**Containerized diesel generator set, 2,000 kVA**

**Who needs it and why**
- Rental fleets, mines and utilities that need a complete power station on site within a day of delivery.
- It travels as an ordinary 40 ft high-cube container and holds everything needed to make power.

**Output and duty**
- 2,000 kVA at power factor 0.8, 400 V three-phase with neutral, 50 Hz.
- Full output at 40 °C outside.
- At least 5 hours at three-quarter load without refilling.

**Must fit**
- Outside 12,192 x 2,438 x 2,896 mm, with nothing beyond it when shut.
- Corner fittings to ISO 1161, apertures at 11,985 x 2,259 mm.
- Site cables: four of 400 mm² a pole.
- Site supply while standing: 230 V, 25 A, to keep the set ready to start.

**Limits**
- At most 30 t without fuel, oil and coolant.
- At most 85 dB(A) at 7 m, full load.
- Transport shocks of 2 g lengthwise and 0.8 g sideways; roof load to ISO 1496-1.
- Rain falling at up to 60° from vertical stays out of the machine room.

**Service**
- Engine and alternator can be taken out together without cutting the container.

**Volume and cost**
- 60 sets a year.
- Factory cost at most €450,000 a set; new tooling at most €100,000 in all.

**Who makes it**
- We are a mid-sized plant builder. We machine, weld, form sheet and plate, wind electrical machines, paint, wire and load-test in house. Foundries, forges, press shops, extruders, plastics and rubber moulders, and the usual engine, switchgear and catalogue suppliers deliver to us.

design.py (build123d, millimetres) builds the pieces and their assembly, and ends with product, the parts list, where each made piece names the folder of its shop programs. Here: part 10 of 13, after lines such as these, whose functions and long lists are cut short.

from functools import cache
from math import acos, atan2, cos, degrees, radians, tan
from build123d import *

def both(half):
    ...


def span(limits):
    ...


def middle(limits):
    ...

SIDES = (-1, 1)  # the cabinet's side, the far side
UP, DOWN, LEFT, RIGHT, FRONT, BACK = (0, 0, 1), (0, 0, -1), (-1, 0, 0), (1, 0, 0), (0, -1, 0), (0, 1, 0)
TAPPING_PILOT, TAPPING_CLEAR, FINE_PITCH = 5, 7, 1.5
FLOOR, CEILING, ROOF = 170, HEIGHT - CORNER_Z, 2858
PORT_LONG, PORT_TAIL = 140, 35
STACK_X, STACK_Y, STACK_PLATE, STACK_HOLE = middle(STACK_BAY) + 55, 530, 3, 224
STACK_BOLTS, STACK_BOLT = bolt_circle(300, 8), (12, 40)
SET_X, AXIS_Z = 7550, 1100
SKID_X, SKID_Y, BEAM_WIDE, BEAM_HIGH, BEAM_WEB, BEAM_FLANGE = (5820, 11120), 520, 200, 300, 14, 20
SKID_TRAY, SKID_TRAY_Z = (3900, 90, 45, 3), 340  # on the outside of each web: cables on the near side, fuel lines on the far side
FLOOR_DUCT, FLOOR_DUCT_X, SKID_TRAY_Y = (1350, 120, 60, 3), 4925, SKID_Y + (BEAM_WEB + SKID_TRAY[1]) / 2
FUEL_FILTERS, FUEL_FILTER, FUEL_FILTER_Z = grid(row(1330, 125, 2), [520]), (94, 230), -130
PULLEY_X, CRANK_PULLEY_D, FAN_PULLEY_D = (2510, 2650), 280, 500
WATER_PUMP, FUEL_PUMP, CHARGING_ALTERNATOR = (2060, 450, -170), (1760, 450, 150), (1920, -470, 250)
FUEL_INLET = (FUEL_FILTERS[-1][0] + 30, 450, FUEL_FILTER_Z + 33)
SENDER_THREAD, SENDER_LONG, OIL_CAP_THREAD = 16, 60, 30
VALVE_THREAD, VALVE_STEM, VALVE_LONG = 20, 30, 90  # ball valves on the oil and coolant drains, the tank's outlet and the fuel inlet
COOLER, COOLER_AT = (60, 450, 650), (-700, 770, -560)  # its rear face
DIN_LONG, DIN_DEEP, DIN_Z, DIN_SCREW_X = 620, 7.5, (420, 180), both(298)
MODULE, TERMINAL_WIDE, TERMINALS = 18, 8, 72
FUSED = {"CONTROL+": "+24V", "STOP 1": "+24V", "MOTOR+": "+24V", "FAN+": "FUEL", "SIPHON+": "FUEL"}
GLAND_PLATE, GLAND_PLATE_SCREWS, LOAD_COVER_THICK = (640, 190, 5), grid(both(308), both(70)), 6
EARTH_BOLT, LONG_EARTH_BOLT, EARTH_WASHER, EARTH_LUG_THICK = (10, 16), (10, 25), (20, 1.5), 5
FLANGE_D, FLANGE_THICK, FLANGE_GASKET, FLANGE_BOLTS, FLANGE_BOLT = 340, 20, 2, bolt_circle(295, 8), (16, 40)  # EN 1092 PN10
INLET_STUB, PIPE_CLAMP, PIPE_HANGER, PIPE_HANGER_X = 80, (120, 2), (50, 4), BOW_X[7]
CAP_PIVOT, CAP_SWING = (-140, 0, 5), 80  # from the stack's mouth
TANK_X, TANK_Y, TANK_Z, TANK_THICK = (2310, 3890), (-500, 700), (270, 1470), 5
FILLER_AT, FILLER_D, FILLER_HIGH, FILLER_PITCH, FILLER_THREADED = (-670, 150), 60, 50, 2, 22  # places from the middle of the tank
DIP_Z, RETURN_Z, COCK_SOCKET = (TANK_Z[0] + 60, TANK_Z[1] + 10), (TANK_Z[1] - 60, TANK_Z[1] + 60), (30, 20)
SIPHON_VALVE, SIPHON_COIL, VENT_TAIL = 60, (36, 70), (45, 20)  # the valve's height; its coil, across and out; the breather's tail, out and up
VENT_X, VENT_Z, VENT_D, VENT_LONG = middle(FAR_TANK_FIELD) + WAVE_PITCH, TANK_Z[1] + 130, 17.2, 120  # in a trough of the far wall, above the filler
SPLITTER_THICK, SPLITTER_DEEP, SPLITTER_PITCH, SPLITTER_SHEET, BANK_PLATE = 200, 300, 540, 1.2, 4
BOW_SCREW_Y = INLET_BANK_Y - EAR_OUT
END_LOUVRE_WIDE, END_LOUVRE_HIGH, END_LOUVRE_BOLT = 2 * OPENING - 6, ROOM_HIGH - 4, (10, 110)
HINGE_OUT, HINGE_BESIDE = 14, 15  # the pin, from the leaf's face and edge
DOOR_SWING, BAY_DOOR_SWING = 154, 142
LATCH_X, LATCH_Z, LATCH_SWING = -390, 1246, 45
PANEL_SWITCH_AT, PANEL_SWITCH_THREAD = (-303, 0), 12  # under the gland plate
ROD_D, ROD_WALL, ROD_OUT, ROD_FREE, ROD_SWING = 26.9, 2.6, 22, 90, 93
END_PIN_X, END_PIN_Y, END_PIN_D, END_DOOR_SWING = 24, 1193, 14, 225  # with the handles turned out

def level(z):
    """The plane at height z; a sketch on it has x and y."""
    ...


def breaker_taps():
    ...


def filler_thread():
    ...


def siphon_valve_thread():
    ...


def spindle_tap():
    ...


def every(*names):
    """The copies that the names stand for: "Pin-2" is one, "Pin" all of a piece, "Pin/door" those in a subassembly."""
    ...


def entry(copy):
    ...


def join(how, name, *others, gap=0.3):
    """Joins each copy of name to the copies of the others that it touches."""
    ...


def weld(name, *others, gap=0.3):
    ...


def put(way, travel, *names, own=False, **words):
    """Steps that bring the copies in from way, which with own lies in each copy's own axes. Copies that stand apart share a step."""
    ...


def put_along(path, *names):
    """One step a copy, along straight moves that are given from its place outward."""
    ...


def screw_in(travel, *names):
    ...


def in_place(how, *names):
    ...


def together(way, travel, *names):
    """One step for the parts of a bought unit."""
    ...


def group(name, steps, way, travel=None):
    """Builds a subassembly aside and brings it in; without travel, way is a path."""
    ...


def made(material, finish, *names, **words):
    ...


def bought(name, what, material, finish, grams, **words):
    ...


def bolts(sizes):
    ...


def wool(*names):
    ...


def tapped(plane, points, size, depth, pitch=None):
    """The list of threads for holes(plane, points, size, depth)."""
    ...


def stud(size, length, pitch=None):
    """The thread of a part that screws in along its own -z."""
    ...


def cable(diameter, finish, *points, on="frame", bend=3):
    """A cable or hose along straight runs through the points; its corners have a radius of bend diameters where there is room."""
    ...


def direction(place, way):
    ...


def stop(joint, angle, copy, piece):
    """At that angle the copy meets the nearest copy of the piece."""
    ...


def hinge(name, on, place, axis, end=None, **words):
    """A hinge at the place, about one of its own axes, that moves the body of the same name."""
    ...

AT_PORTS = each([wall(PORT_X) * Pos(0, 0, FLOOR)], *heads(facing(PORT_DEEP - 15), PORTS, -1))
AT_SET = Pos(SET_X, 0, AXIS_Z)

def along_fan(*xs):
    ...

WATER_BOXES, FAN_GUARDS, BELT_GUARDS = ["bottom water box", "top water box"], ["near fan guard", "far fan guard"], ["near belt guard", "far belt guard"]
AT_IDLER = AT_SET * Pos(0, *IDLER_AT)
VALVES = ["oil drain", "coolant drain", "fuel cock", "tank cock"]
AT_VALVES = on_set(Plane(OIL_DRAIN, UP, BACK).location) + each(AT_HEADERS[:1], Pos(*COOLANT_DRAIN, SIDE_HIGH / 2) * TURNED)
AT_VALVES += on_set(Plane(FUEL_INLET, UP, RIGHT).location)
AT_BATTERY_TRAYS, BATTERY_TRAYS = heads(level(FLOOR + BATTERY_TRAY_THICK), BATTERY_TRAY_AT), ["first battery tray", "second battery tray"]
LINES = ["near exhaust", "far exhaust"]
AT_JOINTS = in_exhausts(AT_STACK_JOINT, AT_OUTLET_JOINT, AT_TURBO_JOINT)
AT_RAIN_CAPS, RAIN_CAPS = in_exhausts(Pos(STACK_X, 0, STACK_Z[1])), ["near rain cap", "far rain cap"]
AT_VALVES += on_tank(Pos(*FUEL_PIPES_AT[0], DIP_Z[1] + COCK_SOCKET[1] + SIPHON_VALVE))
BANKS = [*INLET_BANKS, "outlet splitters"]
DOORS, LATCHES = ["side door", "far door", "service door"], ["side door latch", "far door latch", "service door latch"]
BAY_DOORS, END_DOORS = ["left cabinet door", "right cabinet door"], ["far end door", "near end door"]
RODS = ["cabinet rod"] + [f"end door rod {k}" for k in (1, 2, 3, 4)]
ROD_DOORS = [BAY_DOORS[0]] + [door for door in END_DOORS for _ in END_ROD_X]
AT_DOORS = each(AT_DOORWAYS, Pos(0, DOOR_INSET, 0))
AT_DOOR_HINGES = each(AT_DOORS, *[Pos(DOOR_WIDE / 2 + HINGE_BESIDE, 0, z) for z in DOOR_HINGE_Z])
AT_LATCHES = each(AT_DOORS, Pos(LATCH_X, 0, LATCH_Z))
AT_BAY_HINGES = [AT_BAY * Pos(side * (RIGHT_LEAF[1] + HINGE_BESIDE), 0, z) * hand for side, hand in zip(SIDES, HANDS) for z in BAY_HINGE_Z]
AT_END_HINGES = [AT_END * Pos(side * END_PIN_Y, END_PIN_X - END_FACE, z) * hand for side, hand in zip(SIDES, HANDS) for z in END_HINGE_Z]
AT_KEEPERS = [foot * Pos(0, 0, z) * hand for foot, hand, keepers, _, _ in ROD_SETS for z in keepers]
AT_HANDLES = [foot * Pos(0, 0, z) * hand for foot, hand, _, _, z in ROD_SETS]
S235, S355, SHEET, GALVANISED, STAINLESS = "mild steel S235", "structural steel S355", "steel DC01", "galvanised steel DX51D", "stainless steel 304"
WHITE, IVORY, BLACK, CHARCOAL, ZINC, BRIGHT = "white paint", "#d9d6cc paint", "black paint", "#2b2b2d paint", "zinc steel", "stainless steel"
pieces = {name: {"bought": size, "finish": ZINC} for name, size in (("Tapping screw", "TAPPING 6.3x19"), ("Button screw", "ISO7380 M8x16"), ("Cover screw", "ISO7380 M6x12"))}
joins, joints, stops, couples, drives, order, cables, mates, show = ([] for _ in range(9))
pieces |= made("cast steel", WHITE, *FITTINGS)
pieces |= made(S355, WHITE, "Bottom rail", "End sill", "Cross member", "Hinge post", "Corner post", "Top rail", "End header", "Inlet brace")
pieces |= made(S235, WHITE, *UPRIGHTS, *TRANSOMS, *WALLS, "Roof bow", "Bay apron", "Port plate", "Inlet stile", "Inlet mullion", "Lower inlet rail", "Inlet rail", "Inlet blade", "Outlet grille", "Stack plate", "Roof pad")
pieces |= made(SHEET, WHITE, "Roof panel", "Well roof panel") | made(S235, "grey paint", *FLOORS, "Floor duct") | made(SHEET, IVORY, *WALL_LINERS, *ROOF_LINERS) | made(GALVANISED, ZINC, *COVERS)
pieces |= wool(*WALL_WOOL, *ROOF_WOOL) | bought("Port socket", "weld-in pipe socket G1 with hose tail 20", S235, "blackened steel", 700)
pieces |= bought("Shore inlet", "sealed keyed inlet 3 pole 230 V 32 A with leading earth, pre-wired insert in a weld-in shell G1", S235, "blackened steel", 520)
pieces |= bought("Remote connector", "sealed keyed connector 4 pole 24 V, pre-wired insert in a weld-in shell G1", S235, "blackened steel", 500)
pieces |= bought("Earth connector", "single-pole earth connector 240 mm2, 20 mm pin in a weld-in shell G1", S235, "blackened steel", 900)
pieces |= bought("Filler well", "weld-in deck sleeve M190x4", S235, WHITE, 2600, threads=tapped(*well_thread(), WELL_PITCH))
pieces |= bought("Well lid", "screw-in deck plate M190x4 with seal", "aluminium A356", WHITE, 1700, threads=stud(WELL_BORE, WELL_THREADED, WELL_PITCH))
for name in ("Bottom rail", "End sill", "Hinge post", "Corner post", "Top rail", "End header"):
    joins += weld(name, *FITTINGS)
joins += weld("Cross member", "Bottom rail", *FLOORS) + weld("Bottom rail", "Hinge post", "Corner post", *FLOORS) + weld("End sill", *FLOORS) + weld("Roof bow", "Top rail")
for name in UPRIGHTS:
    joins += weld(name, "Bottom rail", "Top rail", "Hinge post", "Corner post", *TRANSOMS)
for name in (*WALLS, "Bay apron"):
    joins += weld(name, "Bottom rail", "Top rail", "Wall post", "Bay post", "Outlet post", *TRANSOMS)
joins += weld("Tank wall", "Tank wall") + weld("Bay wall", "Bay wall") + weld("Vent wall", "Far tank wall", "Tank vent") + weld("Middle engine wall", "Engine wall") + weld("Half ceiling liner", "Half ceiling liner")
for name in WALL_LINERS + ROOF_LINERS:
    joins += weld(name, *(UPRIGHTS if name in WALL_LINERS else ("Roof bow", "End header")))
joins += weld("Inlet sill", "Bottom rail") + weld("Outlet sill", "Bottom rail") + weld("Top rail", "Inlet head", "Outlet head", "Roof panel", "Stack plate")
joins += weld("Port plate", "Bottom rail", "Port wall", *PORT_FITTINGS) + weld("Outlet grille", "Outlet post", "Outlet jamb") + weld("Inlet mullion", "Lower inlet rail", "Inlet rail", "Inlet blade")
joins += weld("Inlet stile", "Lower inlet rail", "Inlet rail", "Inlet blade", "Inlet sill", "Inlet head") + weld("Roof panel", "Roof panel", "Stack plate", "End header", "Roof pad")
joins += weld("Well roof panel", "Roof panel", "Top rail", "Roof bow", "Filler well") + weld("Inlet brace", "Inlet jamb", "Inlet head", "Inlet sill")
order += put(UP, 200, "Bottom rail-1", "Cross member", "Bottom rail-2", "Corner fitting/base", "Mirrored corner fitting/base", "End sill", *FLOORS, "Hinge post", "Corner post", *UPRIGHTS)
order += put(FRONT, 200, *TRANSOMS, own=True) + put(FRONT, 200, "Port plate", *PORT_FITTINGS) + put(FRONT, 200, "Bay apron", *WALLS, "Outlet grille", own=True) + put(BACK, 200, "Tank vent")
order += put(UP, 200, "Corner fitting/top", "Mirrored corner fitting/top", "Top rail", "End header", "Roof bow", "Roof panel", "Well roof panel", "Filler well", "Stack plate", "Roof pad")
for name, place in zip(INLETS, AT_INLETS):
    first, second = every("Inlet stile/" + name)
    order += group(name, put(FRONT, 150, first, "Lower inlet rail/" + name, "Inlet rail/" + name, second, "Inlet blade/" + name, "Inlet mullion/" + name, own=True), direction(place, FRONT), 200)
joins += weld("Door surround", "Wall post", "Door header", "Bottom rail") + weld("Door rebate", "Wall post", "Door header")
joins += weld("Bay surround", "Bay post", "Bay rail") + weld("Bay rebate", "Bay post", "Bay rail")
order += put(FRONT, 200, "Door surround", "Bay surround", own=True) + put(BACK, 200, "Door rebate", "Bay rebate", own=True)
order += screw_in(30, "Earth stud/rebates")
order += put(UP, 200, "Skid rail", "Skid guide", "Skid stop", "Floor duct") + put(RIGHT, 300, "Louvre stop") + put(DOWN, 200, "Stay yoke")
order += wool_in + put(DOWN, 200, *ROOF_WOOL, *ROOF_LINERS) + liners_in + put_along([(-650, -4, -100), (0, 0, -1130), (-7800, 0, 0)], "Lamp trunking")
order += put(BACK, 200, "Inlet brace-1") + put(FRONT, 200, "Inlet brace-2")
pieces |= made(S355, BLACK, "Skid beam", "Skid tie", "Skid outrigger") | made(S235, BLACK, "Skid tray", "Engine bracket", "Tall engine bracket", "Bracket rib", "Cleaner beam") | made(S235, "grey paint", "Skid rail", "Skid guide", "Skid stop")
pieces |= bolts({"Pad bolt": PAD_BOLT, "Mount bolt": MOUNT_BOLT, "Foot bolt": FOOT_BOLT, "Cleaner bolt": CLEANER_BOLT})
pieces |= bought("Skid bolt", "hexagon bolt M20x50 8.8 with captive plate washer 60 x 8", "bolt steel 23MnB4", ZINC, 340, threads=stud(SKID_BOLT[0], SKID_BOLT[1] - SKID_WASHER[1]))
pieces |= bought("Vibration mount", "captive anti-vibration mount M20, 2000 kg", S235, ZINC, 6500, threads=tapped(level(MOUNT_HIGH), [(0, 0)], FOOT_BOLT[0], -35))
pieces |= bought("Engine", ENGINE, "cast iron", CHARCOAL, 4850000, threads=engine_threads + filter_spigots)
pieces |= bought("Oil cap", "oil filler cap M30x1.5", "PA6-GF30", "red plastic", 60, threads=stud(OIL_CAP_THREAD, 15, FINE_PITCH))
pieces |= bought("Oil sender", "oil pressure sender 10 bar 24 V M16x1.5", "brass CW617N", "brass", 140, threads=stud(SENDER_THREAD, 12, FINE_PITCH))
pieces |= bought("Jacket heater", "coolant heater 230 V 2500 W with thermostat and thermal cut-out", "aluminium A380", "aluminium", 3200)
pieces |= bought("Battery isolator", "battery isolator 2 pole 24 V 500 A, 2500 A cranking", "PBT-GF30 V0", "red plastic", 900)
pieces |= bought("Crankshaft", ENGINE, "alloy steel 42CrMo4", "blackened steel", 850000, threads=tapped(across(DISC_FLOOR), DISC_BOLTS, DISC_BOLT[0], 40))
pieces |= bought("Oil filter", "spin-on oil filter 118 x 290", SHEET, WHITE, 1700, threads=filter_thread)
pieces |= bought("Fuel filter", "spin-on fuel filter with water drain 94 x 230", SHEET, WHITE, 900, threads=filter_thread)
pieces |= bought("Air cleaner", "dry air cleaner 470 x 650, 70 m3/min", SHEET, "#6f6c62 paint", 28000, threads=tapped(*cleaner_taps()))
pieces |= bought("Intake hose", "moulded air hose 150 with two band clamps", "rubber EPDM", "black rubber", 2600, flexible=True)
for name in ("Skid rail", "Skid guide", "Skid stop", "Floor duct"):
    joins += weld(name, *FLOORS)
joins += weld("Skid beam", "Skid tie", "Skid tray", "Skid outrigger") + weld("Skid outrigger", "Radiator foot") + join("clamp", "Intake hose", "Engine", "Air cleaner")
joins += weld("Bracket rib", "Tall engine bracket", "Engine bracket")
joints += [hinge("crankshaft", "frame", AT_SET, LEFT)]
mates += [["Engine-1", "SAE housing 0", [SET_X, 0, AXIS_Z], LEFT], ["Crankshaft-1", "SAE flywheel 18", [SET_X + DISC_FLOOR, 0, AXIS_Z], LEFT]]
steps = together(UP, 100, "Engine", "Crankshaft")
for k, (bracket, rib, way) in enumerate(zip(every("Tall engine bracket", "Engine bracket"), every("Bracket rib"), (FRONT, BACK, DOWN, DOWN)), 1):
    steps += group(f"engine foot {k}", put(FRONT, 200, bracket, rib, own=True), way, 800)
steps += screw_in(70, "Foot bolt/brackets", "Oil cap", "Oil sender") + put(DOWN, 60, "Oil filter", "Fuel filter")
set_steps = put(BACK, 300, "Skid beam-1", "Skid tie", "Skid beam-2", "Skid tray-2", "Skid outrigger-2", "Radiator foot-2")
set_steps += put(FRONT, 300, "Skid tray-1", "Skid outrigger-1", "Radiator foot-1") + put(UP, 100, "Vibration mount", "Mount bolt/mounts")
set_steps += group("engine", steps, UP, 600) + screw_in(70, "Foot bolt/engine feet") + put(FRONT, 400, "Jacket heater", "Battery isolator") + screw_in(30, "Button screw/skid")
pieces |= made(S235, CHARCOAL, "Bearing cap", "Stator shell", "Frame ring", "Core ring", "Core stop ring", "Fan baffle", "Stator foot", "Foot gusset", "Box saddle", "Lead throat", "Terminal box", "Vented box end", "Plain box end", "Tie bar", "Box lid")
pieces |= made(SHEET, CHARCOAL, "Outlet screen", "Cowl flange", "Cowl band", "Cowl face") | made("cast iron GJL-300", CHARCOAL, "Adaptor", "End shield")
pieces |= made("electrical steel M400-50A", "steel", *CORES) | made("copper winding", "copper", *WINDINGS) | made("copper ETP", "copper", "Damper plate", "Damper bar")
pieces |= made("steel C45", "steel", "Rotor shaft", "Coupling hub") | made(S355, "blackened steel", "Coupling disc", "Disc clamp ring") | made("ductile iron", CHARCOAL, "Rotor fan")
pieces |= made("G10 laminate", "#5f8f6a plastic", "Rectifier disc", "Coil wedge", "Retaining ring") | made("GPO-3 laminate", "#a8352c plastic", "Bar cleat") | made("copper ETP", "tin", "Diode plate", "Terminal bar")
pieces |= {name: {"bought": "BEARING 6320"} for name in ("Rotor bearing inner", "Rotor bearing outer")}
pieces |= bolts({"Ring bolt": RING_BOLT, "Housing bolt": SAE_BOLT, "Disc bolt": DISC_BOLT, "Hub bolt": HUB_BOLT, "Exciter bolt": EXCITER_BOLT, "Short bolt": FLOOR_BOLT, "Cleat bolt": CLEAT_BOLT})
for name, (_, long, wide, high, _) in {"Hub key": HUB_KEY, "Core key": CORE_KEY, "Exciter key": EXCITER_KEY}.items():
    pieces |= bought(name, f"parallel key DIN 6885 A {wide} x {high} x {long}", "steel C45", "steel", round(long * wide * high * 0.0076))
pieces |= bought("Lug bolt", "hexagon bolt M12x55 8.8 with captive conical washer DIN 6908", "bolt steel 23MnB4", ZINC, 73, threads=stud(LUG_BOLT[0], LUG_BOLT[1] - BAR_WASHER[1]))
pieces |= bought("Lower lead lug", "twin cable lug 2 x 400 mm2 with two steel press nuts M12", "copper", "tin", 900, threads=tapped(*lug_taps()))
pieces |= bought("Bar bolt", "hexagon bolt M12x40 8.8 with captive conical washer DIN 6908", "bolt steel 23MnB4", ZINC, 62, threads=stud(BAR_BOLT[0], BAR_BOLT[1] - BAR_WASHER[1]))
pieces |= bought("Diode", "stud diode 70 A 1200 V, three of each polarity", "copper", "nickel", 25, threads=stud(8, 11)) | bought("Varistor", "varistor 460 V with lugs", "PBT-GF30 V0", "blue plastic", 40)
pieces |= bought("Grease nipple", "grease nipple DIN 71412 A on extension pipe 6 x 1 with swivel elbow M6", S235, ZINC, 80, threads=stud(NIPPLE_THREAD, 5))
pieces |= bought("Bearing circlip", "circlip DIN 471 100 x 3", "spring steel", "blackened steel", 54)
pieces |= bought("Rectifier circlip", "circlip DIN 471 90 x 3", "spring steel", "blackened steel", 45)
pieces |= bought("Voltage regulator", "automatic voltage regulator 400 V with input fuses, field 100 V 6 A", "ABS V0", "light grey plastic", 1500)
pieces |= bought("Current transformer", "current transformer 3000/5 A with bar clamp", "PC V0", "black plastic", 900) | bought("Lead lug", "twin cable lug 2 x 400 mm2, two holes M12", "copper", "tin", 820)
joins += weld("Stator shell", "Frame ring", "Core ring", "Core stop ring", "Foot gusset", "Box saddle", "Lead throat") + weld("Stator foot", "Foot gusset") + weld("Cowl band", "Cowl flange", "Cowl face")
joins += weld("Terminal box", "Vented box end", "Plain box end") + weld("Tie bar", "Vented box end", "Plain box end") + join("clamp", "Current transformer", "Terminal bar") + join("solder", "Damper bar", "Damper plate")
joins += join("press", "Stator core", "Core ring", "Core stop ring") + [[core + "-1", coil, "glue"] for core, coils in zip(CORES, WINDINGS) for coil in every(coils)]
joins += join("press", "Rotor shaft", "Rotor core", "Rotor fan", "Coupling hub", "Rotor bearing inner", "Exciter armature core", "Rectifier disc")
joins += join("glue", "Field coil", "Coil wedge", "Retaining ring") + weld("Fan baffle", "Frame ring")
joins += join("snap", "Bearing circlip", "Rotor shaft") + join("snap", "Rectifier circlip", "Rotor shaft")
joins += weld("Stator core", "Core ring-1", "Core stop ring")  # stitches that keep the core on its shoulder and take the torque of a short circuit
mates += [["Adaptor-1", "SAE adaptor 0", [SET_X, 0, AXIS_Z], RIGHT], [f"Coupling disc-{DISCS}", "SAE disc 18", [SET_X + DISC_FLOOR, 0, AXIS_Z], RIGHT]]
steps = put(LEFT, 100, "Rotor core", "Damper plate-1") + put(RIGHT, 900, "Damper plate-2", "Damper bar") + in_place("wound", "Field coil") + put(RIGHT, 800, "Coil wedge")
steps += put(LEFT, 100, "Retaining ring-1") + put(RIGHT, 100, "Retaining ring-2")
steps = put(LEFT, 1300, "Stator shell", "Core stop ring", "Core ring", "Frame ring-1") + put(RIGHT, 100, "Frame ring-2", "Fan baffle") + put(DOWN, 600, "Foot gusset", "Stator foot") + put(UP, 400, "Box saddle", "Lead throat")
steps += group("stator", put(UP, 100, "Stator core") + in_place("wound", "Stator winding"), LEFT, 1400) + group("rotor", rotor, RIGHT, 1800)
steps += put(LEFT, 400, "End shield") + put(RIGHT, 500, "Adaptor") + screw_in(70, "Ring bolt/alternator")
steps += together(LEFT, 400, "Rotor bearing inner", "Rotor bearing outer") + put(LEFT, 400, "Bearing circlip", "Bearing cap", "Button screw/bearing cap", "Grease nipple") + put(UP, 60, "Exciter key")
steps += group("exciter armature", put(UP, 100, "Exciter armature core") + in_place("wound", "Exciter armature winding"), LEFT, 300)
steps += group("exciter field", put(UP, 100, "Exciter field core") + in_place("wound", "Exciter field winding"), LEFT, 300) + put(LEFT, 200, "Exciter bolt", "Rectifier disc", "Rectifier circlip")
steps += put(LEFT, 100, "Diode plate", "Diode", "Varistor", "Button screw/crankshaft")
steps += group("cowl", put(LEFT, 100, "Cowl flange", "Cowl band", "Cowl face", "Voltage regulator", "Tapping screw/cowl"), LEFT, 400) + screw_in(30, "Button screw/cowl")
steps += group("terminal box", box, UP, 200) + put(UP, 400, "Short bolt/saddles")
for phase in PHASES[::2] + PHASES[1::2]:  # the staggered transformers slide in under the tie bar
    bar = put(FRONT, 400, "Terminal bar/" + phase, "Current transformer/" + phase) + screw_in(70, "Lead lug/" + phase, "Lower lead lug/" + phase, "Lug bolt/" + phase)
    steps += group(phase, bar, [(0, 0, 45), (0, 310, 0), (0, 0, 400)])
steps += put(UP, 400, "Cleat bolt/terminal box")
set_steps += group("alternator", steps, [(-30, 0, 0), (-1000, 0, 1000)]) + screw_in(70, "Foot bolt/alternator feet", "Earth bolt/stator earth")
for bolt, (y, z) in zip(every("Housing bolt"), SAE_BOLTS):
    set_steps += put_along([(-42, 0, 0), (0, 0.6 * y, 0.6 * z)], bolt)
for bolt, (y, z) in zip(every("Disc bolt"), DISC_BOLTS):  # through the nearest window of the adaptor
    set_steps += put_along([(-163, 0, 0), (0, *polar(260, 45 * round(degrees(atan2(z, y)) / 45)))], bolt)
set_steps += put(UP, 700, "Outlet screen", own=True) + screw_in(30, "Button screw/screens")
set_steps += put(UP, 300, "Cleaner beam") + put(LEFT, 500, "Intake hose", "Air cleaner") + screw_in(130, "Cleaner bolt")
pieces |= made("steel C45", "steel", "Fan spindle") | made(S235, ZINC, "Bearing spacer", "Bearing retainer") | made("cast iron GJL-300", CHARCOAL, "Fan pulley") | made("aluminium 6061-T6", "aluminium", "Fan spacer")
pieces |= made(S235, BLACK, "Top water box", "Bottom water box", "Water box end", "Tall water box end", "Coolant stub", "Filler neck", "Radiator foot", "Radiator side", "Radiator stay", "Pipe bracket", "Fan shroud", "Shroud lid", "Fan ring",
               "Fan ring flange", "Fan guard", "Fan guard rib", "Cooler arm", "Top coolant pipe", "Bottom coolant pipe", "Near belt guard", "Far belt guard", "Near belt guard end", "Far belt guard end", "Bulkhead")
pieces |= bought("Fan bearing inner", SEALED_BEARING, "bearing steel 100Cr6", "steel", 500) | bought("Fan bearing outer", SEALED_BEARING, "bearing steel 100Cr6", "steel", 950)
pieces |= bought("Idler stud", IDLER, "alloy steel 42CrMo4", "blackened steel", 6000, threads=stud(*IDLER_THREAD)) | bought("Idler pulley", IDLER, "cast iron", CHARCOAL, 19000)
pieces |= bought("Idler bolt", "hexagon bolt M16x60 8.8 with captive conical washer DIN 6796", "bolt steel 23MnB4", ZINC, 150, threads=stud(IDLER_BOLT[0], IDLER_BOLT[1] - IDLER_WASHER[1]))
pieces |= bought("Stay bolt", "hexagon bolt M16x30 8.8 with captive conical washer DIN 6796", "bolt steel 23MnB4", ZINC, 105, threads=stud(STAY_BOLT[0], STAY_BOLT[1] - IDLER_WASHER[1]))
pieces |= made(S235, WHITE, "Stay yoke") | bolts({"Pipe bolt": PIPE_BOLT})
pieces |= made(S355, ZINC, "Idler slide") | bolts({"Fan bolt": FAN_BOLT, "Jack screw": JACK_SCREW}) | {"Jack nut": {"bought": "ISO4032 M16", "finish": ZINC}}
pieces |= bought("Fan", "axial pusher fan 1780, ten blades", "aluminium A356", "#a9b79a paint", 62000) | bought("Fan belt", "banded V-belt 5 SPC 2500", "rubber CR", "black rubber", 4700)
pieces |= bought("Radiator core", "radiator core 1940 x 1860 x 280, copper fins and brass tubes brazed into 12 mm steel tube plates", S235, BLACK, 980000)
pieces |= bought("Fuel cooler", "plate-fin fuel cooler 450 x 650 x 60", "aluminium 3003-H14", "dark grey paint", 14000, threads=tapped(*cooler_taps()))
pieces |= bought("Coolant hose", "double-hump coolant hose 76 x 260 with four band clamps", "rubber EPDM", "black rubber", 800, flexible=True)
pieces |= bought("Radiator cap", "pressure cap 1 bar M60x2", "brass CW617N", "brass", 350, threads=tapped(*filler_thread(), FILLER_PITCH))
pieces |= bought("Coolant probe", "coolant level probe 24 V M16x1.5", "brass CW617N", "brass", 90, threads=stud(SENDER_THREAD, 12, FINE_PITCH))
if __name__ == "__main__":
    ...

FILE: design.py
    pieces["Filler neck"]["threads"] = [{"male": True, "d": FILLER_D, "pitch": FILLER_PITCH, "from": [0, 0, FILLER_HIGH], "to": [0, 0, FILLER_HIGH - FILLER_THREADED]}]
    VALVE = "ball valve M20x1.5 with hose tail"
    pieces |= bought("Drain valve", VALVE, "brass CW617N", "nickel", 330, threads=stud(VALVE_THREAD, 12, FINE_PITCH)) | bought("Valve handle", VALVE, "aluminium A380", "red paint", 15)
    joints += [hinge(valve, "frame", place * Pos(28, 0, VALVE_STEM), RIGHT, 90, holds_by=[body, *every("Valve handle/" + valve)]) for valve, body, place in zip(VALVES, every("Drain valve"), AT_VALVES)]
    for name in ("Top water box", "Bottom water box"):
        joins += weld(name, "Radiator core", "Water box end", "Tall water box end", "Coolant stub", "Bottom coolant pipe", "Filler neck")
    joins += weld("Radiator core", "Water box end", "Tall water box end")  # the radiator is then tested at 1.5 bar
    joins += weld("Fan shroud", "Shroud lid", "Fan ring") + weld("Fan ring", "Fan ring flange") + join("press", "Fan bearing outer", "Fan pulley")
    joins += weld("Near belt guard", "Near belt guard end") + weld("Far belt guard", "Far belt guard end") + weld("Fan guard", "Fan guard rib")
    joins += join("clamp", "Coolant hose", "Engine", "Coolant stub", "Top coolant pipe", "Bottom coolant pipe")
    joins += weld("Pipe bracket", "Top coolant pipe") + weld("Radiator stay", "Radiator side") + weld("Stay yoke", "Roof bow")
    joints += [hinge("fan", "frame", along_fan(middle(PULLEY_X))[0], LEFT), hinge("idler", "frame", AT_IDLER * Pos(middle(PULLEY_X), 0, 0), LEFT)]
    couples += [{"follows": wheel, "drive": "crankshaft", "between": every(wheel.capitalize() + " pulley", "Crankshaft"), "belt": "Fan belt-1"} for wheel in ("fan", "idler")]
    steps = put(UP, 100, "Fan pulley") + together(LEFT, 100, "Fan bearing inner-1", "Fan bearing outer-1") + put(RIGHT, 200, "Bearing spacer") + together(RIGHT, 100, "Fan bearing inner-2", "Fan bearing outer-2")
    set_steps += put(RIGHT, 300, "Idler slide", "Idler bolt", "Fan spindle", "Ring bolt/spindle") + group("fan hub", steps, RIGHT, 300) + put(RIGHT, 200, "Bearing retainer", "Hub bolt/spindle")
    set_steps += together(RIGHT, 300, "Idler stud", "Idler pulley")
    set_steps += in_place("wound", "Fan belt") + put(BACK, 200, "Jack nut", "Jack screw")  # the belt is laid on with the idler slid in
    set_steps += put(RIGHT, 300, "Fan spacer", "Fan", "Fan bolt")
    steps = put(UP, 100, "Radiator core")
    for name, parts, pipes, way in zip(WATER_BOXES, (["Water box end"], ["Tall water box end", "Filler neck/top water box"]), ("Bottom coolant pipe", "Coolant stub"), (DOWN, UP)):
        steps += group(name, put(way, 200, name.capitalize(), *parts) + put(LEFT, 200, pipes), way, 200)
    for name, side, stay, way in zip(("near", "far"), every("Radiator side"), every("Radiator stay"), (FRONT, BACK)):
        steps += group(name + " radiator side", put(UP, 100, side, stay), way, 100)
    steps += screw_in(80, "Short bolt/radiator")
    steps += group("shroud", put(UP, 100, "Fan shroud", "Shroud lid", own=True) + put(LEFT, 100, "Fan ring", "Fan ring flange"), LEFT, 300) + screw_in(30, "Button screw/shroud")
    set_steps += group("radiator", steps, RIGHT, 1000) + screw_in(60, "Pad bolt/radiator")
    for name, side in zip(FAN_GUARDS, SIDES):
        set_steps += group(name, put(RIGHT, 100, "Fan guard/" + name, "Fan guard rib/" + name), [(-45, 0, 0), (0, 1100 * side, 0)])
    set_steps += screw_in(30, *every("Button screw/fan guard"))
    for name, side, aside in zip(BELT_GUARDS, SIDES, (65, 200)):
        set_steps += group(name, put(LEFT, 100, name.capitalize(), name.capitalize() + " end"), [(0, side * aside, 0), (0, 0, 160), (0, side * (700 - aside), 0)])
    set_steps += screw_in(30, "Button screw/belt guard", "Tapping screw/belt guard")
    set_steps += put(UP, 100, "Coolant hose", own=True)
    for name, pipe, bracket in zip(("near", "far"), every("Top coolant pipe"), every("Pipe bracket")):
        set_steps += group(name + " top pipe", put(FRONT, 100, pipe, bracket, own=True), UP, 300)
    set_steps += screw_in(50, "Pipe bolt")
    set_steps += together(BACK, 60, "Drain valve-1", "Valve handle-1") + together(DOWN, 60, "Drain valve-2", "Valve handle-2") + together(RIGHT, 60, "Drain valve-3", "Valve handle-3")
    set_steps += group("cooler", put(RIGHT, 100, "Fuel cooler", "Cooler arm", "Cover screw/cooler"), [(0, 15, 0), (0, 0, 2000)]) + screw_in(30, "Cover screw/cooler arms")
    for name, copy in zip(BATTERY_TRAYS, every("Battery tray")):
        order += group(name, put(UP, 400, copy, "Battery stop/" + name), UP, 400)
    order += put(UP, 400, "Battery", "Battery strap", "Short bolt/batteries", "Battery fuse", "Cover screw/batteries") + put(BACK, 200, "Stop box", "Tapping screw/stop box", "Outside stop button")
    order += group("generating set", set_steps, RIGHT, 6800) + screw_in(60, "Skid bolt") + screw_in(40, "Stay bolt") + put(RIGHT, 1200, "Bulkhead", "Button screw/bulkhead") + screw_in(300, "Radiator cap", "Coolant probe", "Well lid")
    order += put(UP, 100, "Plus clamp", "Minus clamp")

    # Switchgear: the cabinet gets its bars and fixed cables on the bench and goes in through the left end; its rail gear is wired before its panel and doors go on
    GREY, LOAD_BARS = "light grey plastic", ("Outer load bar", "Mirrored outer load bar", "Load bar", "Mirrored load bar")
    pieces |= made(SHEET, IVORY, "Cabinet body", "Cabinet roof", "Cabinet partition", "Control panel", "Control box", "Service cover", "Bar duct", "Duct lid", "Gear plate") | made(S235, IVORY, "Cabinet base", "Breaker shelf", "Load cover")
    pieces |= made("copper ETP", "tin", "Line bar", *LOAD_BARS, "Earth bar") | made(S235, BLACK, "Battery tray", "Battery stop", "Battery strap")
    pieces |= bought("Breaker", "air circuit breaker 4 pole 3200 A 400 V 65 kA, fixed, with 24 V undervoltage release, closing coil and motor-charged spring", "BMC", "dark grey plastic", 78000, threads=[thread for taps in breaker_taps() for thread in tapped(*taps)])
    pieces |= bought("Controller", "generating set controller 24 V 8 W with panel clips", "PC V0", "black plastic", 800) | bought("Braid", "flexible copper braid 1600 mm2 x 340", "copper", "tin", 4700)
    pieces |= bought("Push button", "push button 22 mm 24 V with clamp collar", "PA6 V0", "black plastic", 45) | bought("Stop button", "emergency stop button 22 mm 24 V with clamp collar", "PA6 V0", "red plastic", 70)
    pieces |= bought("Din rail", f"DIN rail 35 x 7.5 x {DIN_LONG}", SHEET, ZINC, 220) | bought("Miniature breaker", "miniature circuit breaker 2 pole 16 A", "PA6 V0", GREY, 230)
    pieces |= bought("Room breaker", "miniature circuit breaker 2 pole 10 A", "PA6 V0", GREY, 230)
    pieces |= bought("Control relay", "relay 24 V 2 W 30 A with rail socket", "PA6 V0", "blue plastic", 120) | bought("Terminal strip", f"rail terminals {TERMINALS} x 6 mm2 with jumper bars, earth and screen terminals and {len(FUSED)} fuse terminals 6.3 A", "PA6 V0", GREY, 1050)
    pieces |= bought("Battery charger", "battery charger 230 V to 24 V 10 A 300 W", "aluminium 5052-H32", "light grey paint", 1600)
    pieces |= bought("Battery", "lead-acid starter battery 12 V 225 Ah", "PP", "black plastic", 58000) | bought("Lamp", "sealed LED batten lamp 230 V 18 W", "PC", "white plastic", 900)
    pieces |= bought("Light switch", "surface two-way light switch 230 V with loop terminals and conduit 25", "PVC", "white plastic", 450) | bought("Socket box", "surface socket box 230 V 16 A", "PC V0", "white plastic", 500)
    pieces |= bought("Cabinet gland", "snap-in conduit gland M32", "PA6 V0", "black plastic", 45) | bought("Box gland", "snap-in conduit gland M25", "PA6 V0", "black plastic", 28)
    pieces |= bought("Panel switch", "plunger interlock switch M12 24 V", "PA6 V0", "yellow plastic", 60, threads=stud(PANEL_SWITCH_THREAD, LOAD_COVER_THICK - 1))
    pieces |= bought("Stop box", "emergency stop button in a surface box 24 V with 2.7 m of self-adhesive trunking 40 x 25", "PC V0", "red plastic", 1100)
    pieces |= bought("Outside stop button", "emergency stop button 22 mm 24 V IP66 with clamp collar", "PA6 V0", "red plastic", 80)
    pieces |= bought("Shore isolator", "rail isolator switch 2 pole 230 V 40 A", "PA6 V0", "red plastic", 170) | bought("Heater contactor", "contactor 2 pole 25 A, coil 24 V 3 W", "PA6 V0", GREY, 340)
    pieces |= bought("Residual current breaker", "residual current breaker 2 pole 230 V 40 A 30 mA", "PA6 V0", GREY, 210)
    for name, (size, long), grams in (("Earth bolt", EARTH_BOLT, 24), ("Long earth bolt", LONG_EARTH_BOLT, 29)):
        pieces |= bought(name, f"hexagon bolt M{size}x{long} 8.8 with captive toothed lock washer", "bolt steel 23MnB4", ZINC, grams, threads=stud(size, long - EARTH_WASHER[1]))

    pieces |= bought("Earth stud", "weld-on earthing stud M6 with serrated nut", S235, "copper", 12) | bought("Earth post", "weld-on earthing stud M6 on a pillar of 50, with serrated nut", S235, "copper", 68)
    pieces |= bought("End entry", "snap-in split cable entry frame with 8 strain relief grommets", "PA6 V0", "black plastic", 320) | bought("Back entry", "snap-in split cable entry frame with 3 strain relief grommets", "PA6 V0", "black plastic", 210)
    pieces |= bought("Spare gland", "snap-in cable gland M32 with blanking plug", "PA6 V0", "black plastic", 50)
    pieces |= bought("Panel socket", "snap-in modular heavy-duty socket 10B: 8 pins 400 V 16 A, 2 x 17 pins 160 V 10 A, leading earth", "PA6-GF30 V0", "dark grey plastic", 180)
    pieces |= bought("Metering box", "wall enclosure 400 x 700 x 150 with fuse and test terminals", SHEET, IVORY, 14000)
    pieces |= bought("Cabinet fan", "snap-in cabinet fan 255 with grille, 24 V 40 W, 350 m3/h", "ABS V0", GREY, 2100)
    pieces |= bought("Duct boot", "rectangular bellows 540 x 170 with cuff and edge-grip lip", "rubber CR", "black rubber", 600, flexible=True)
    pieces |= made("aluminium 5052-H32", "aluminium", "Gland plate") | made("rubber EPDM", "black rubber", "Gland membrane")
    pieces |= bought("Wiring duct", "self-adhesive slotted duct 60 x 60", "PVC", GREY, 380) | bought("Lamp trunking", "self-adhesive halogen-free trunking 40 x 25, 14 m with its bends, tees and boxes", "PC-ABS V0", "white plastic", 4200)
    pieces |= bought("Upright trunking", "self-adhesive trunking 75 x 100, 1.6 m, with a slotted branch 100 x 100, 0.65 m", "PVC", GREY, 2050) | bought("Low trunking", "self-adhesive trunking 100 x 100, 0.55 m", "PVC", GREY, 500)
    pieces |= bought("Plus clamp", "battery post clamp, plus, 95 mm2, with insulating hood", "brass CW617N", "red plastic", 150) | bought("Minus clamp", "battery post clamp, minus, 95 mm2, with insulating hood", "brass CW617N", "black plastic", 150)
    pieces |= bought("Battery fuse", "strip fuse 30 A 32 V in a covered holder", "PA6 V0", "black plastic", 60)
    joins += join("glue", "Wiring duct", "Gear plate") + join("glue", "Cabinet body", "Upright trunking", "Low trunking") + join("glue", "Lamp trunking", "Ceiling liner", "Far middle liner")
    joins += join("clamp", "Battery", "Plus clamp", "Minus clamp") + weld("Battery stop", "Battery tray")
    joins += join("snap", "Cabinet gland", "Cabinet body") + join("snap", "Spare gland", "Cabinet body") + join("snap", "Box gland", "Terminal box") + join("snap", "Cabinet fan", "Cabinet body")
    joins += join("glue", "Duct boot", "Bar duct", "Terminal box") + weld("Control box", "Control panel") + weld("Earth stud", "Control panel")
    joins += join("snap", "End entry", "Cabinet body") + join("snap", "Back entry", "Cabinet body") + join("snap", "Panel socket", "Control box")
    joins += weld("Cabinet body", "Cabinet base", "Cabinet roof", "Cabinet partition", "Breaker shelf", "Bar duct", "Gear plate") + weld("Cabinet partition", "Breaker shelf") + weld("Load cover", "Cabinet body", "Cabinet partition")
    joins += join("clamp", "Control panel", "Push button", "Stop button") + join("snap", "Controller", "Control panel") + join("clamp", "Far middle wall", "Outside stop button")
    RAIL_GEAR = ("Shore isolator", "Residual current breaker", "Room breaker", "Miniature breaker", "Heater contactor", "Control relay", "Terminal strip")
    for name in RAIL_GEAR:
        joins += join("snap", name, "Din rail")
    mates += [["Load bar-1", "bar end 120"], ["Din rail-1", "DIN rail"], ["Control panel-1", "22 mm hole"], ["Battery-1", "battery post +"]]
    mates += [["Miniature breaker-1", "DIN foot"], ["Gland plate-1", "gland hole M50"], ["Lead lug-1", "lug M12"]]
    mates += [["Plus clamp-1", "post clamp +", list(entry("Plus clamp-1")[0].position), DOWN]]
    steps = put(UP, 1900, "Cabinet base", "Cabinet body", "Cabinet partition", "Breaker shelf", "Gear plate", "Cabinet roof") + put(BACK, 100, "Bar duct") + put(FRONT, 500, "Earth bar")
    steps += put(FRONT, 700, "Bar cleat/breaker", "Line bar") + put_along([(0, 0, -200), (0, -700, 0)], *LOAD_BARS) + put(FRONT, 700, "Cleat bolt/breaker") + screw_in(40, "Short bolt/cabinet back", "Cabinet gland", "Spare gland", "Back entry")
    steps += screw_in(500, "Earth bolt/earth bar")
    steps += put(FRONT, 500, "Din rail", "Battery charger", "Tapping screw/gear plate", "Wiring duct", "Upright trunking") + put_along([(100, 0, 0), (0, -500, 0)], "Low trunking")
    steps += put(FRONT, 100, "Load cover") + put_along([(0, 20, 0), (80, 0, 0), (0, -400, 0)], "Panel switch")
    steps += put(BACK, 200, "Metering box", "Tapping screw/metering box") + put(RIGHT, 200, "Service cover", "Tapping screw/service cover", "Cabinet fan")
    order += group("cabinet", steps, [(-1400, 0, 0), (0, 40, 0), (-5400, 0, 0)])
    base_bolts = every("Short bolt/cabinet base")
    order += put_along([(0, 0, 500), (-5200, 0, 0)], *base_bolts[:2]) + put_along([(0, 0, 60), (70, 0, 0), (0, 0, 1900), (-6900, 0, 0)], *base_bolts[2:])
    order += put_along([(0, 0, 450), (0, -500, 0)], "Long earth bolt") + put_along([(70, 0, 0), (0, 0, 1900), (-6900, 0, 0)], "End entry") + put(FRONT, 700, *RAIL_GEAR, "Breaker")
    terminal_bolts = every("Bar bolt/breaker")
    order += put_along([(0, 0, -200), (0, -30, 0), (0, 0, -100), (0, -500, 0)], "Short bolt/breaker") + put_along([(0, 0, -330), (0, -120, 0), (0, 0, -70), (0, -400, 0)], *terminal_bolts[:8]) + put_along([(0, 0, 250), (0, -500, 0)], *terminal_bolts[8:])
    order += put(FRONT, 200, "Gland membrane", "Gland plate", "Cover screw/gland plate")
    order += group("control panel", put(BACK, 200, "Control panel", "Earth stud/control panel", "Control box") + screw_in(60, "Panel socket", "Push button", "Stop button") + put(FRONT, 100, "Controller"), FRONT, 400)
    order += put(FRONT, 300, "Tapping screw/control panel") + put_along([(0, -15, 0), (-6200, 0, 0)], "Box gland-2")
    order += put_along([(0, -15, 0), (0, 0, 300), (-6500, 0, 0)], "Duct boot")
    order += put_along([(0, 0, 15), (0, 75, 0), (0, 0, 20), (0, 125, 0), (0, 0, 135), (0, 60, 0), (0, 0, 265), (0, 220, 0), (-6500, 0, 0)], "Braid") + put(UP, 300, "Bar bolt/braids", "Duct lid", "Tapping screw/lids", "Box lid", "Cover screw/lids")
    order += put(DOWN, 200, "Lamp/engine lamp", "Cover screw/engine lamp") + put(BACK, 200, "Light switch", "Socket box", own=True)
    wall_screws = every("Tapping screw/lighting")
    order += put_along([(0, -200, 0), (-5200, 0, 0)], *wall_screws[:2]) + put_along([(0, 200, 0), (-5200, 0, 0)], *wall_screws[2:])

    # Exhaust and fuel tank
    LAGGING = ("Stack elbow lagging", "Turbo elbow lagging", "Pipe lagging")
    pieces |= made(STAINLESS, BRIGHT, "Silencer half", "Silencer plate", "Silencer core", "Silencer stub") | wool("Silencer wool")
    pieces |= made(S235, "#b8b8b4 paint", "Plain flange", "Tapped flange", "Exhaust pipe") | made(S235, BLACK, "Stack", "Silencer hanger", "Silencer cradle", "Pipe hanger") | made(S235, IVORY, "Stack collar")
    pieces |= made(S235, CHARCOAL, "Tank trough", "Tank end", "Tank drain end", "Tank baffle", "Tank top", "Tank foot", "Hatch neck", "Hatch flange", "Hatch lid", "Dip pipe", "Return pipe")
    pieces |= bought("Cock socket", "weld-on socket M20x1.5", S235, CHARCOAL, 60, threads=tapped(level(COCK_SOCKET[1]), [(0, 0)], VALVE_THREAD, -COCK_SOCKET[1], FINE_PITCH))
    pieces |= made("rubber NBR", "black rubber", "Hatch gasket") | bolts({"Flange bolt": FLANGE_BOLT, "Stack bolt": STACK_BOLT})
    pieces |= bought("Stack elbow", "butt-weld exhaust bend DN200, radius 250", S235, "#b8b8b4 paint", 8400) | bought("Turbo elbow", "butt-weld elbow DN200 short radius", S235, "#b8b8b4 paint", 6800)
    pieces |= bought("Exhaust bellows", "exhaust expansion joint DN200 x 300, weld ends", STAINLESS, BRIGHT, 6500) | bought("Flange gasket", "graphite gasket DN200 PN10", "graphite", "dark grey plastic", 150)
    for name in LAGGING:  # needled glass felt, good to 550 C
        pieces |= bought(name, "foil-faced glass fibre wrap with stainless band clamps, " + name.lower(), "glass fibre felt", "aluminium", round(entry(name + "-1")[0].volume * 0.0002))
    pieces |= bought("Rain cap band", "rain cap DN200 with clamp band", STAINLESS, BRIGHT, 360) | bought("Rain cap flap", "rain cap DN200 with clamp band", STAINLESS, BRIGHT, 1250)
    pieces |= bought("Fuel cap", "locking fuel cap M60x2", "zinc", "blackened steel", 420, threads=tapped(*filler_thread(), FILLER_PITCH)) | bought("Drain socket", "weld-on socket G1 with plug", S235, CHARCOAL, 330)
    pieces |= bought("Level sender", "fuel level sender 24 V 1200 long M16x1.5", STAINLESS, BRIGHT, 700, threads=stud(SENDER_THREAD, 12, FINE_PITCH))
    pieces |= bought("Tank breather", "tank breather elbow M16x1.5 with hose tail 16", S235, "blackened steel", 110, threads=stud(SENDER_THREAD, 12, FINE_PITCH))
    pieces |= bought("Tank vent", "weld-in tank vent with flame gauze and hose tail", S235, WHITE, 380)
    pieces |= bought("Siphon valve", "anti-siphon solenoid valve M20x1.5, normally closed, 24 V 10 W", "brass CW617N", "brass", 520,
                     threads=stud(VALVE_THREAD, 12, FINE_PITCH) + tapped(*siphon_valve_thread(), FINE_PITCH))
    pieces |= bought("Pipe clamp", "exhaust band clamp DN200 x 120", STAINLESS, BRIGHT, 1900)
    joins += weld("Silencer plate", "Silencer half", "Silencer core", "Silencer stub", "Tapped flange") + weld("Silencer half", "Silencer half") + weld("Stack", "Tapped flange", "Stack collar")
    joins += weld("Plain flange", "Stack elbow", "Turbo elbow", "Exhaust pipe") + weld("Exhaust bellows", "Turbo elbow", "Exhaust pipe") + weld("Silencer hanger", "Roof bow", "Silencer cradle")
    joins += join("clamp", "Rain cap band", "Stack") + join("clamp", "Pipe clamp", "Silencer stub", "Exhaust pipe") + weld("Pipe hanger", "Roof bow")
    joins += join("clamp", "Pipe lagging", "Exhaust pipe")
    joins += weld("Tank trough", "Tank end", "Tank drain end", "Tank baffle", "Tank top", "Tank foot") + weld("Hatch neck", "Hatch flange") + weld("Drain socket", "Tank drain end")
    joins += weld("Tank top", "Tank end", "Tank drain end", "Filler neck", "Hatch neck", "Dip pipe", "Return pipe") + weld("Dip pipe", "Cock socket")
    joints += [hinge(cap, "frame", place * Pos(CAP_PIVOT), FRONT, CAP_SWING, holds_by="load") for cap, place in zip(RAIN_CAPS, AT_RAIN_CAPS)]
    stops += [stop(cap, CAP_SWING, flap, "Rain cap band") for cap, flap in zip(RAIN_CAPS, every("Rain cap flap"))]
    order += put(DOWN, 100, "Silencer hanger", "Silencer cradle")
    for line, cap in zip(LINES, RAIN_CAPS):
        (lower, upper), plates, tapped_flanges, flanges, gaskets = (every(f"{name}/{line}") for name in ("Silencer half", "Silencer plate", "Tapped flange", "Plain flange", "Flange gasket"))
        steps = put(RIGHT, 1800, plates[0], "Silencer core/" + line, "Silencer wool/" + line, plates[1]) + put(DOWN, 400, lower) + put(UP, 700, upper, tapped_flanges[1]) + put(RIGHT, 200, "Silencer stub/" + line)
        order += group(line + " silencer", steps, LEFT, 5800)
        order += group(line + " stack", put(UP, 200, tapped_flanges[0], "Stack/" + line, "Stack collar/" + line), DOWN, 600) + screw_in(60, "Stack bolt/" + line)
        order += group(line + " elbow", put(UP, 100, "Stack elbow/" + line) + put(DOWN, 100, *flanges[:2], *gaskets[:2], own=True), [(-300, 0, -300), (-3800, 0, 0)])
        steps = put(UP, 400, "Exhaust pipe/" + line, "Exhaust bellows/" + line, "Turbo elbow/" + line) + put(DOWN, 100, flanges[2], gaskets[2]) + put(LEFT, 100, "Pipe clamp/" + line)
        order += group(line + " pipe", steps, [(INLET_STUB, 0, 0), (0, 0, 100), (0, STACK_Y * (1 if line == LINES[0] else -1), 0), (-9200, 0, 0)])
        for k, bolt in enumerate(every("Flange bolt/" + line)):  # from the aisle between the lines, round the pipe
            place, (u, _) = AT_JOINTS[k // len(FLANGE_BOLTS)], FLANGE_BOLTS[k % len(FLANGE_BOLTS)]
            order += put_along([direction(place, (0, 0, 42)), direction(place, (200 * u / abs(u) - u, 0, 0)), (0, -round(entry(bolt)[0].position.Y), 0)], bolt)
        order += together(UP, 100, "Rain cap band/" + line, "Rain cap flap/" + cap)
    order += in_place("wound", *LAGGING)
    for strap, y in zip(every("Pipe hanger"), both(STACK_Y)):  # along the aisle, and up round the pipe ahead of the air cleaner
        order += put_along([(0, 0, -30), (-400, 0, 0), (0, 0, -470), (0, -y, 0), (0, 0, 300), (-7200, 0, 0)], strap)
    order += put(DOWN, 200, "Lamp/inlet lamp", "Cover screw/inlet lamp")
    steps = put(UP, 1300, "Tank foot", "Tank trough", "Tank baffle", "Tank end", "Tank drain end", "Tank top", "Dip pipe", "Cock socket", "Return pipe", "Filler neck/tank", "Hatch neck", "Hatch flange")
    steps += put(LEFT, 100, "Drain socket") + put(UP, 1300, "Hatch gasket", "Hatch lid", "Button screw/tank", "Level sender", "Tank breather", "Siphon valve", "Fuel cap") + together(UP, 60, "Drain valve-4", "Valve handle-4")
    order += group("fuel tank", steps, LEFT, 4200) + put_along([(0, 0, 40), (-200, 0, 0), (0, 0, 200)], "Short bolt/tank")

    # Splitter banks and end louvre
    pieces |= made(SHEET, IVORY, "Splitter skin") | made(S235, IVORY, "Inlet bank plate", "Outlet bank plate") | wool("Splitter wool") | bolts({"Louvre bolt": END_LOUVRE_BOLT})
    pieces |= made(S235, WHITE, "End louvre stile", "End louvre rail", "End louvre blade", "Louvre stop")
    joins += weld("Splitter skin", "Inlet bank plate", "Outlet bank plate") + weld("End louvre stile", "End louvre rail", "End louvre blade") + weld("Louvre stop", "Corner post")
    for bank, way, clear in zip(BANKS, (LEFT, LEFT, RIGHT), ((0, 290, 0), (0, -290, 0), (290, 0, 0))):
        floor_plate_copy, ceiling_plate_copy = every("Inlet bank plate/" + bank, "Outlet bank plate/" + bank)
        order += group(bank, put(UP, 2700, floor_plate_copy, "Splitter skin/" + bank, "Splitter wool/" + bank, ceiling_plate_copy), way, 3200)
        order += put_along([(0, 0, 1600), clear], "Short bolt/" + bank)
        for screw, side in zip(every("Cover screw/" + bank), SIDES):  # at the outlet, between two splitters
            order += put_along([(0, 0, -200), *[(0, side * (SPLITTER_PITCH - BOW_SCREW_Y), 0)] * (way == RIGHT), clear], screw)
    order += group("end louvre", put(RIGHT, 200, "End louvre stile", "End louvre rail", "End louvre blade"), RIGHT, 300) + screw_in(200, "Louvre bolt")

    # Doors: each is built with its hardware, then hung
    pieces |= made(S235, WHITE, "Door surround", "Door rebate", "Bay surround", "Bay rebate", "Door backing", "Cabinet door backing", "Door stiffener", "Left cable panel", "Right cable panel",
                   "End door stile", "End door rail", "End door middle rail", "End door panel", "Upper end door panel")
    pieces |= made(SHEET, IVORY, "End door liner") | wool("End door wool", "Upper end door wool")
    pieces |= made(SHEET, WHITE, "Door leaf", "Left cabinet door", "Right cabinet door", "Meeting strip") | made(SHEET, IVORY, "Door liner") | wool("Door wool")
    pieces |= made(S235, ZINC, "Cabinet rod", "End door rod")
    pieces |= bought("Door seal", "EPDM sponge strip 20 x 15, 5.8 m", "foam", "black rubber", 600) | bought("Bay seal", "EPDM sponge strip 20 x 15, 5.5 m", "foam", "black rubber", 570)
    pieces |= bought("End door seal", "EPDM container door gasket, 7.5 m", "rubber EPDM", "black rubber", 1400)
    pieces |= bought("Hinge foot", "stainless strap hinge 185", STAINLESS, BRIGHT, 190) | bought("Hinge strap", "stainless strap hinge 185", STAINLESS, BRIGHT, 360)
    pieces |= bought("End hinge lug", "weld-on container door hinge", S235, WHITE, 1200) | bought("End hinge blade", "weld-on container door hinge", S235, WHITE, 1350)
    pieces |= bought("Latch body", "sprung lever latch 325", STAINLESS, BRIGHT, 460) | bought("Latch lever", "sprung lever latch 325", STAINLESS, BRIGHT, 540, threads=tapped(*spindle_tap()))
    pieces |= bought("Inside lever", "inside release lever for a 10 square spindle", STAINLESS, "green paint", 290)
    pieces |= bought("Latch strike", "strike for lever latch", STAINLESS, BRIGHT, 210) | bought("Door buffer", "push-in rubber buffer 30 x 24", "rubber EPDM", "black rubber", 16)
    pieces |= bought("Window rubber", "EPDM glazing profile 28, 1.3 m", "rubber EPDM", "black rubber", 480) | bought("Window pane", "toughened glass 388 x 282 x 4", "glass", "clear", 1060)
    pieces |= bought("Panel screw", "knurled knob screw M8x14", S235, "black plastic", 20, threads=stud(8, 14))
    pieces |= bought("Rod cam", "forged cam with socket for 27 door rod", S235, ZINC, 430) | bought("End door cam", "forged cam with short socket for 27 door rod", S235, ZINC, 350)
    pieces |= bought("Cam keeper", "forged weld-on cam keeper", S235, ZINC, 400)
    pieces |= bought("Rod guide", "bearing bracket for 27 door rod", S235, ZINC, 600) | bought("Rod handle", "forged handle for 27 door rod", S235, ZINC, 780)
    pieces |= bought("Handle catch", "padlockable spring catch for door handle", STAINLESS, BRIGHT, 800)
    joins += join("glue", "Door seal", "Door rebate") + join("glue", "Bay seal", "Bay rebate") + join("glue", "End door seal", "End door stile", "End door rail")
    joins += weld("Door backing", "Door leaf") + weld("Cabinet door backing", "Left cabinet door", "Right cabinet door") + weld("Door liner", "Door leaf") + weld("Meeting strip", "Right cabinet door")
    joins += weld("Earth stud", "Door rebate", "Bay rebate", "Cabinet door backing") + weld("Earth post", "Door backing")
    joins += weld("Door stiffener", "Left cabinet door") + join("snap", "Door buffer", "Door leaf", "Left cabinet door", "Right cabinet door") + join("snap", "Window rubber", "Right cabinet door", "Window pane")
    joins += weld("End door stile", "End door rail", "End door middle rail", "End door panel", "Upper end door panel", "End door liner", "End hinge blade") + weld("End hinge lug", "Hinge post")
    for name in ("End door panel", "Upper end door panel", "End door liner"):
        joins += weld(name, "End door rail", "End door middle rail")
    joins += weld("Cam keeper", "Bay surround", "End sill", "End header")
    joins += weld("Cabinet rod", "Rod cam", "Rod handle") + weld("End door rod", "End door cam", "Rod handle")
    CAMS = every("Rod cam", "End door cam")

    def locking_gear(door, out):
        steps = put(out, 100, "Handle catch/" + door)
        for k, (rod, bar) in enumerate(zip(RODS, every("Cabinet rod", "End door rod"))):
            if ROD_DOORS[k] == door:
                built = put(DOWN, 2700, bar, "Rod handle/" + rod, f"Rod guide-{2 * k + 1}", CAMS[2 * k]) + put(UP, 400, f"Rod guide-{2 * k + 2}", CAMS[2 * k + 1])
                steps += group(rod, built, out, 100)
        return steps + screw_in(30, "Tapping screw/" + door, "Cover screw/" + door)

    def hinges_on(door, out):
        return together(out, 100, "Hinge strap/" + door, f"Hinge foot/{door} frame") + screw_in(30, "Button screw/" + door, "Door buffer/" + door)

    order += put(FRONT, 200, "Door seal", "Bay seal", own=True)
    for k, (door, latch) in enumerate(zip(DOORS, LATCHES)):
        out = direction(AT_DOORS[k], FRONT)
        steps = put(BACK, 100, *[f"{name}/{door}" for name in ("Door leaf", "Door backing", "Earth post", "Door wool", "Door liner")], own=True) + hinges_on(door, out)
        steps += together(out, 120, "Latch body/" + door, "Latch lever/" + latch) + put(BACK, 100, "Inside lever/" + latch, own=True)
        order += group(door, steps + screw_in(30, "Tapping screw/" + door, "Cover screw/" + latch), out, 300)
        joints += [hinge(door, "frame", AT_DOOR_HINGES[3 * k + 1] * Pos(0, -HINGE_OUT, 0), UP, DOOR_SWING, after={latch: LATCH_SWING}),
                   hinge(latch, door, AT_LATCHES[k] * Pos(0, -16, 0), BACK, LATCH_SWING, holds_by=every("Latch body/" + door, "Latch lever/" + latch))]
    steps = put(BACK, 100, "Right cabinet door", "Cabinet door backing/" + BAY_DOORS[1], "Earth stud/" + BAY_DOORS[1], "Meeting strip") + put(FRONT, 100, "Window rubber", "Window pane")
    order += group(BAY_DOORS[1], steps + hinges_on(BAY_DOORS[1], FRONT), FRONT, 300)
    order += group(BAY_DOORS[0], put(BACK, 100, "Left cabinet door", "Cabinet door backing/" + BAY_DOORS[0], "Earth stud/" + BAY_DOORS[0], "Door stiffener") + hinges_on(BAY_DOORS[0], FRONT) + locking_gear(BAY_DOORS[0], FRONT), FRONT, 300)
    for door in END_DOORS:
        first, second = every("End door stile/" + door)
        steps = put(LEFT, 200, first, "End door rail/" + door, "End door middle rail/" + door, second, "End door panel/" + door, "Upper end door panel/" + door)
        steps += put(RIGHT, 200, "End door wool/" + door, "Upper end door wool/" + door, "End door liner/" + door)
        steps += together(LEFT, 100, "End hinge blade/" + door, f"End hinge lug/{door} frame") + put(RIGHT, 200, "End door seal/" + door)
        order += group(door, steps + locking_gear(door, LEFT), LEFT, 300)
    order += screw_in(30, "Button screw/hinge feet") + put_along([(0, 0, -60), (0, -200, 0)], "Latch strike-1") + put_along([(0, 0, -60), (0, 200, 0)], "Latch strike-2", "Latch strike-3")
    order += screw_in(30, "Button screw/strikes")
    for k, keeper in enumerate(every("Cam keeper")):
        order += put_along([(0, 0, 32 * SIDES[k % 2]), direction(AT_KEEPERS[k], (0, -200, 0))], keeper)
    order += put(FRONT, 100, "Left cable panel", "Right cable panel") + screw_in(30, "Panel screw")
    joints += [hinge(BAY_DOORS[0], "frame", AT_BAY_HINGES[0] * Pos(0, -HINGE_OUT, 0), UP, BAY_DOOR_SWING, after={RODS[0]: ROD_FREE}),
               hinge(BAY_DOORS[1], "frame", AT_BAY_HINGES[2] * Pos(0, -HINGE_OUT, 0), UP, BAY_DOOR_SWING, after={RODS[0]: ROD_FREE, BAY_DOORS[0]: 90})]
    joints += [hinge(door, "frame", AT_END_HINGES[4 * k + 1], UP, END_DOOR_SWING, after={rod: ROD_FREE for rod, on in zip(RODS, ROD_DOORS) if on in END_DOORS[k:]} | dict.fromkeys(END_DOORS[k + 1:], 90))
               for k, door in enumerate(END_DOORS)]
    joints += [hinge(rod, door, place, UP, ROD_SWING) for rod, door, place in zip(RODS, ROD_DOORS, AT_HANDLES)]
    stops += [stop(door, DOOR_SWING, every("Door buffer/" + door)[0], "Wall post") for door in DOORS]
    stops += [stop(door, BAY_DOOR_SWING, every("Door buffer/" + door)[0], "Bay post") for door in BAY_DOORS]
    stops += [stop(rod, ROD_SWING, every("Rod cam/" + rod, "End door cam/" + rod)[0], "Cam keeper") for rod in RODS]
    show += [{"move": {LATCHES[0]: LATCH_SWING, **{rod: ROD_FREE for rod in RODS}}, "seconds": 0.7},
             {"move": {DOORS[0]: 110, BAY_DOORS[0]: 120, END_DOORS[1]: 100}, "seconds": 1.3}, {"move": {BAY_DOORS[1]: 120, END_DOORS[0]: 100}, "seconds": 1}]

    # ---------------------------------------------------------------- Hoses and wiring
    TRAY_FLOOR, TRAY_LIP, BESIDE_SKID = SKID_TRAY_Z + SKID_TRAY[3], SKID_TRAY_Z + SKID_TRAY[2], SKID_Y + BEAM_WIDE / 2 + 70
    pump, duct_end = AT_SET.position + FUEL_PUMP, FLOOR_DUCT_X + FLOOR_DUCT[0] / 2 + 70

    def at(copy, *point):
        """A point of a copy, from its own axes."""
        return (entry(copy)[0].location * Pos(*point)).position

    def own(x, y, z):
        """A point from the set's axes."""
        return Vector(SET_X + x, y, AXIS_Z + z)

    def stub(start, *moves):
        """The points of a line's end, from where it lands outward."""
        points = [Vector(start)]
        for move in moves:
            points.append(points[-1] + Vector(move))
        return points

    def landing(end, *moves):
        return stub(end, *moves)[::-1]

    def hose(diameter, *points):
        return cable(diameter, "black rubber", *points, bend=10)

    def to_port(k):
        return landing((AT_PORTS[k - 1] * Pos(0, 0, PORT_LONG - 10)).position, (0, 130, 0))

    def over_lip(side, x, way, lane, diameter):
        """From beside the skid at x down into its tray, heading along way; lane is measured from the tray's middle, outward."""
        y = side * (SKID_TRAY_Y + lane)
        return [(x, side * BESIDE_SKID, TRAY_LIP + 45), (x + 150 * way, y, TRAY_LIP + 35), (x + 330 * way, y, TRAY_FLOOR + diameter / 2)]

    # Fuel, by the floor duct and the far tray: suction from the tank's cock to the engine's and the filters, pump, and return by the cooler
    cock, (cooler_in, cooler_out) = at("Drain valve-3", 0, 0, VALVE_LONG - 25), (at("Fuel cooler-1", -COOLER[0] / 2, y, -COOLER[2] / 2 - 15) for y in both(150))
    tails = at("Drain valve-4", 0, 0, VALVE_LONG - 25), at("Return pipe-1", 0, 0, span(RETURN_Z) - 30)
    for top, (out, aside), lane, end in zip(tails, ((170, 300), (110, 220)), (-18, 20), (landing(cock, (170, 0, 0), (0, BESIDE_SKID - cock.Y, 0)), landing(cooler_out, (0, 0, -260)))):
        y, low = SKID_TRAY_Y + lane, FLOOR + FLOOR_DUCT[3] + 16
        cables += hose(32, *stub(top, (0, 0, 130), (out, aside, 0), (0, aside, -450)), (top.X + out, y, TANK_Z[0] + 350), (top.X + out, y, low), (duct_end, y, low), (SKID_X[0] + 230, y, TRAY_FLOOR + 16),
                       *over_lip(1, end[0].X, -1, lane, 32)[::-1], *end)
    cables += hose(24, *stub(at("Tank breather-1", VENT_TAIL[0] - 20, 0, VENT_TAIL[1]), (200, 0, 0)), *landing(at("Tank vent-1", 0, 0, 25 - VENT_LONG), (0, -200, 0)))
    cables += hose(24, *stub(own(FUEL_FILTERS[0][0], FUEL_INLET[1], FUEL_INLET[2] + 19), (0, 0, 120)), *landing(pump + (-80, 20, -95), (0, 0, -70), (-130, 60, -20), (-120, 0, 90)))
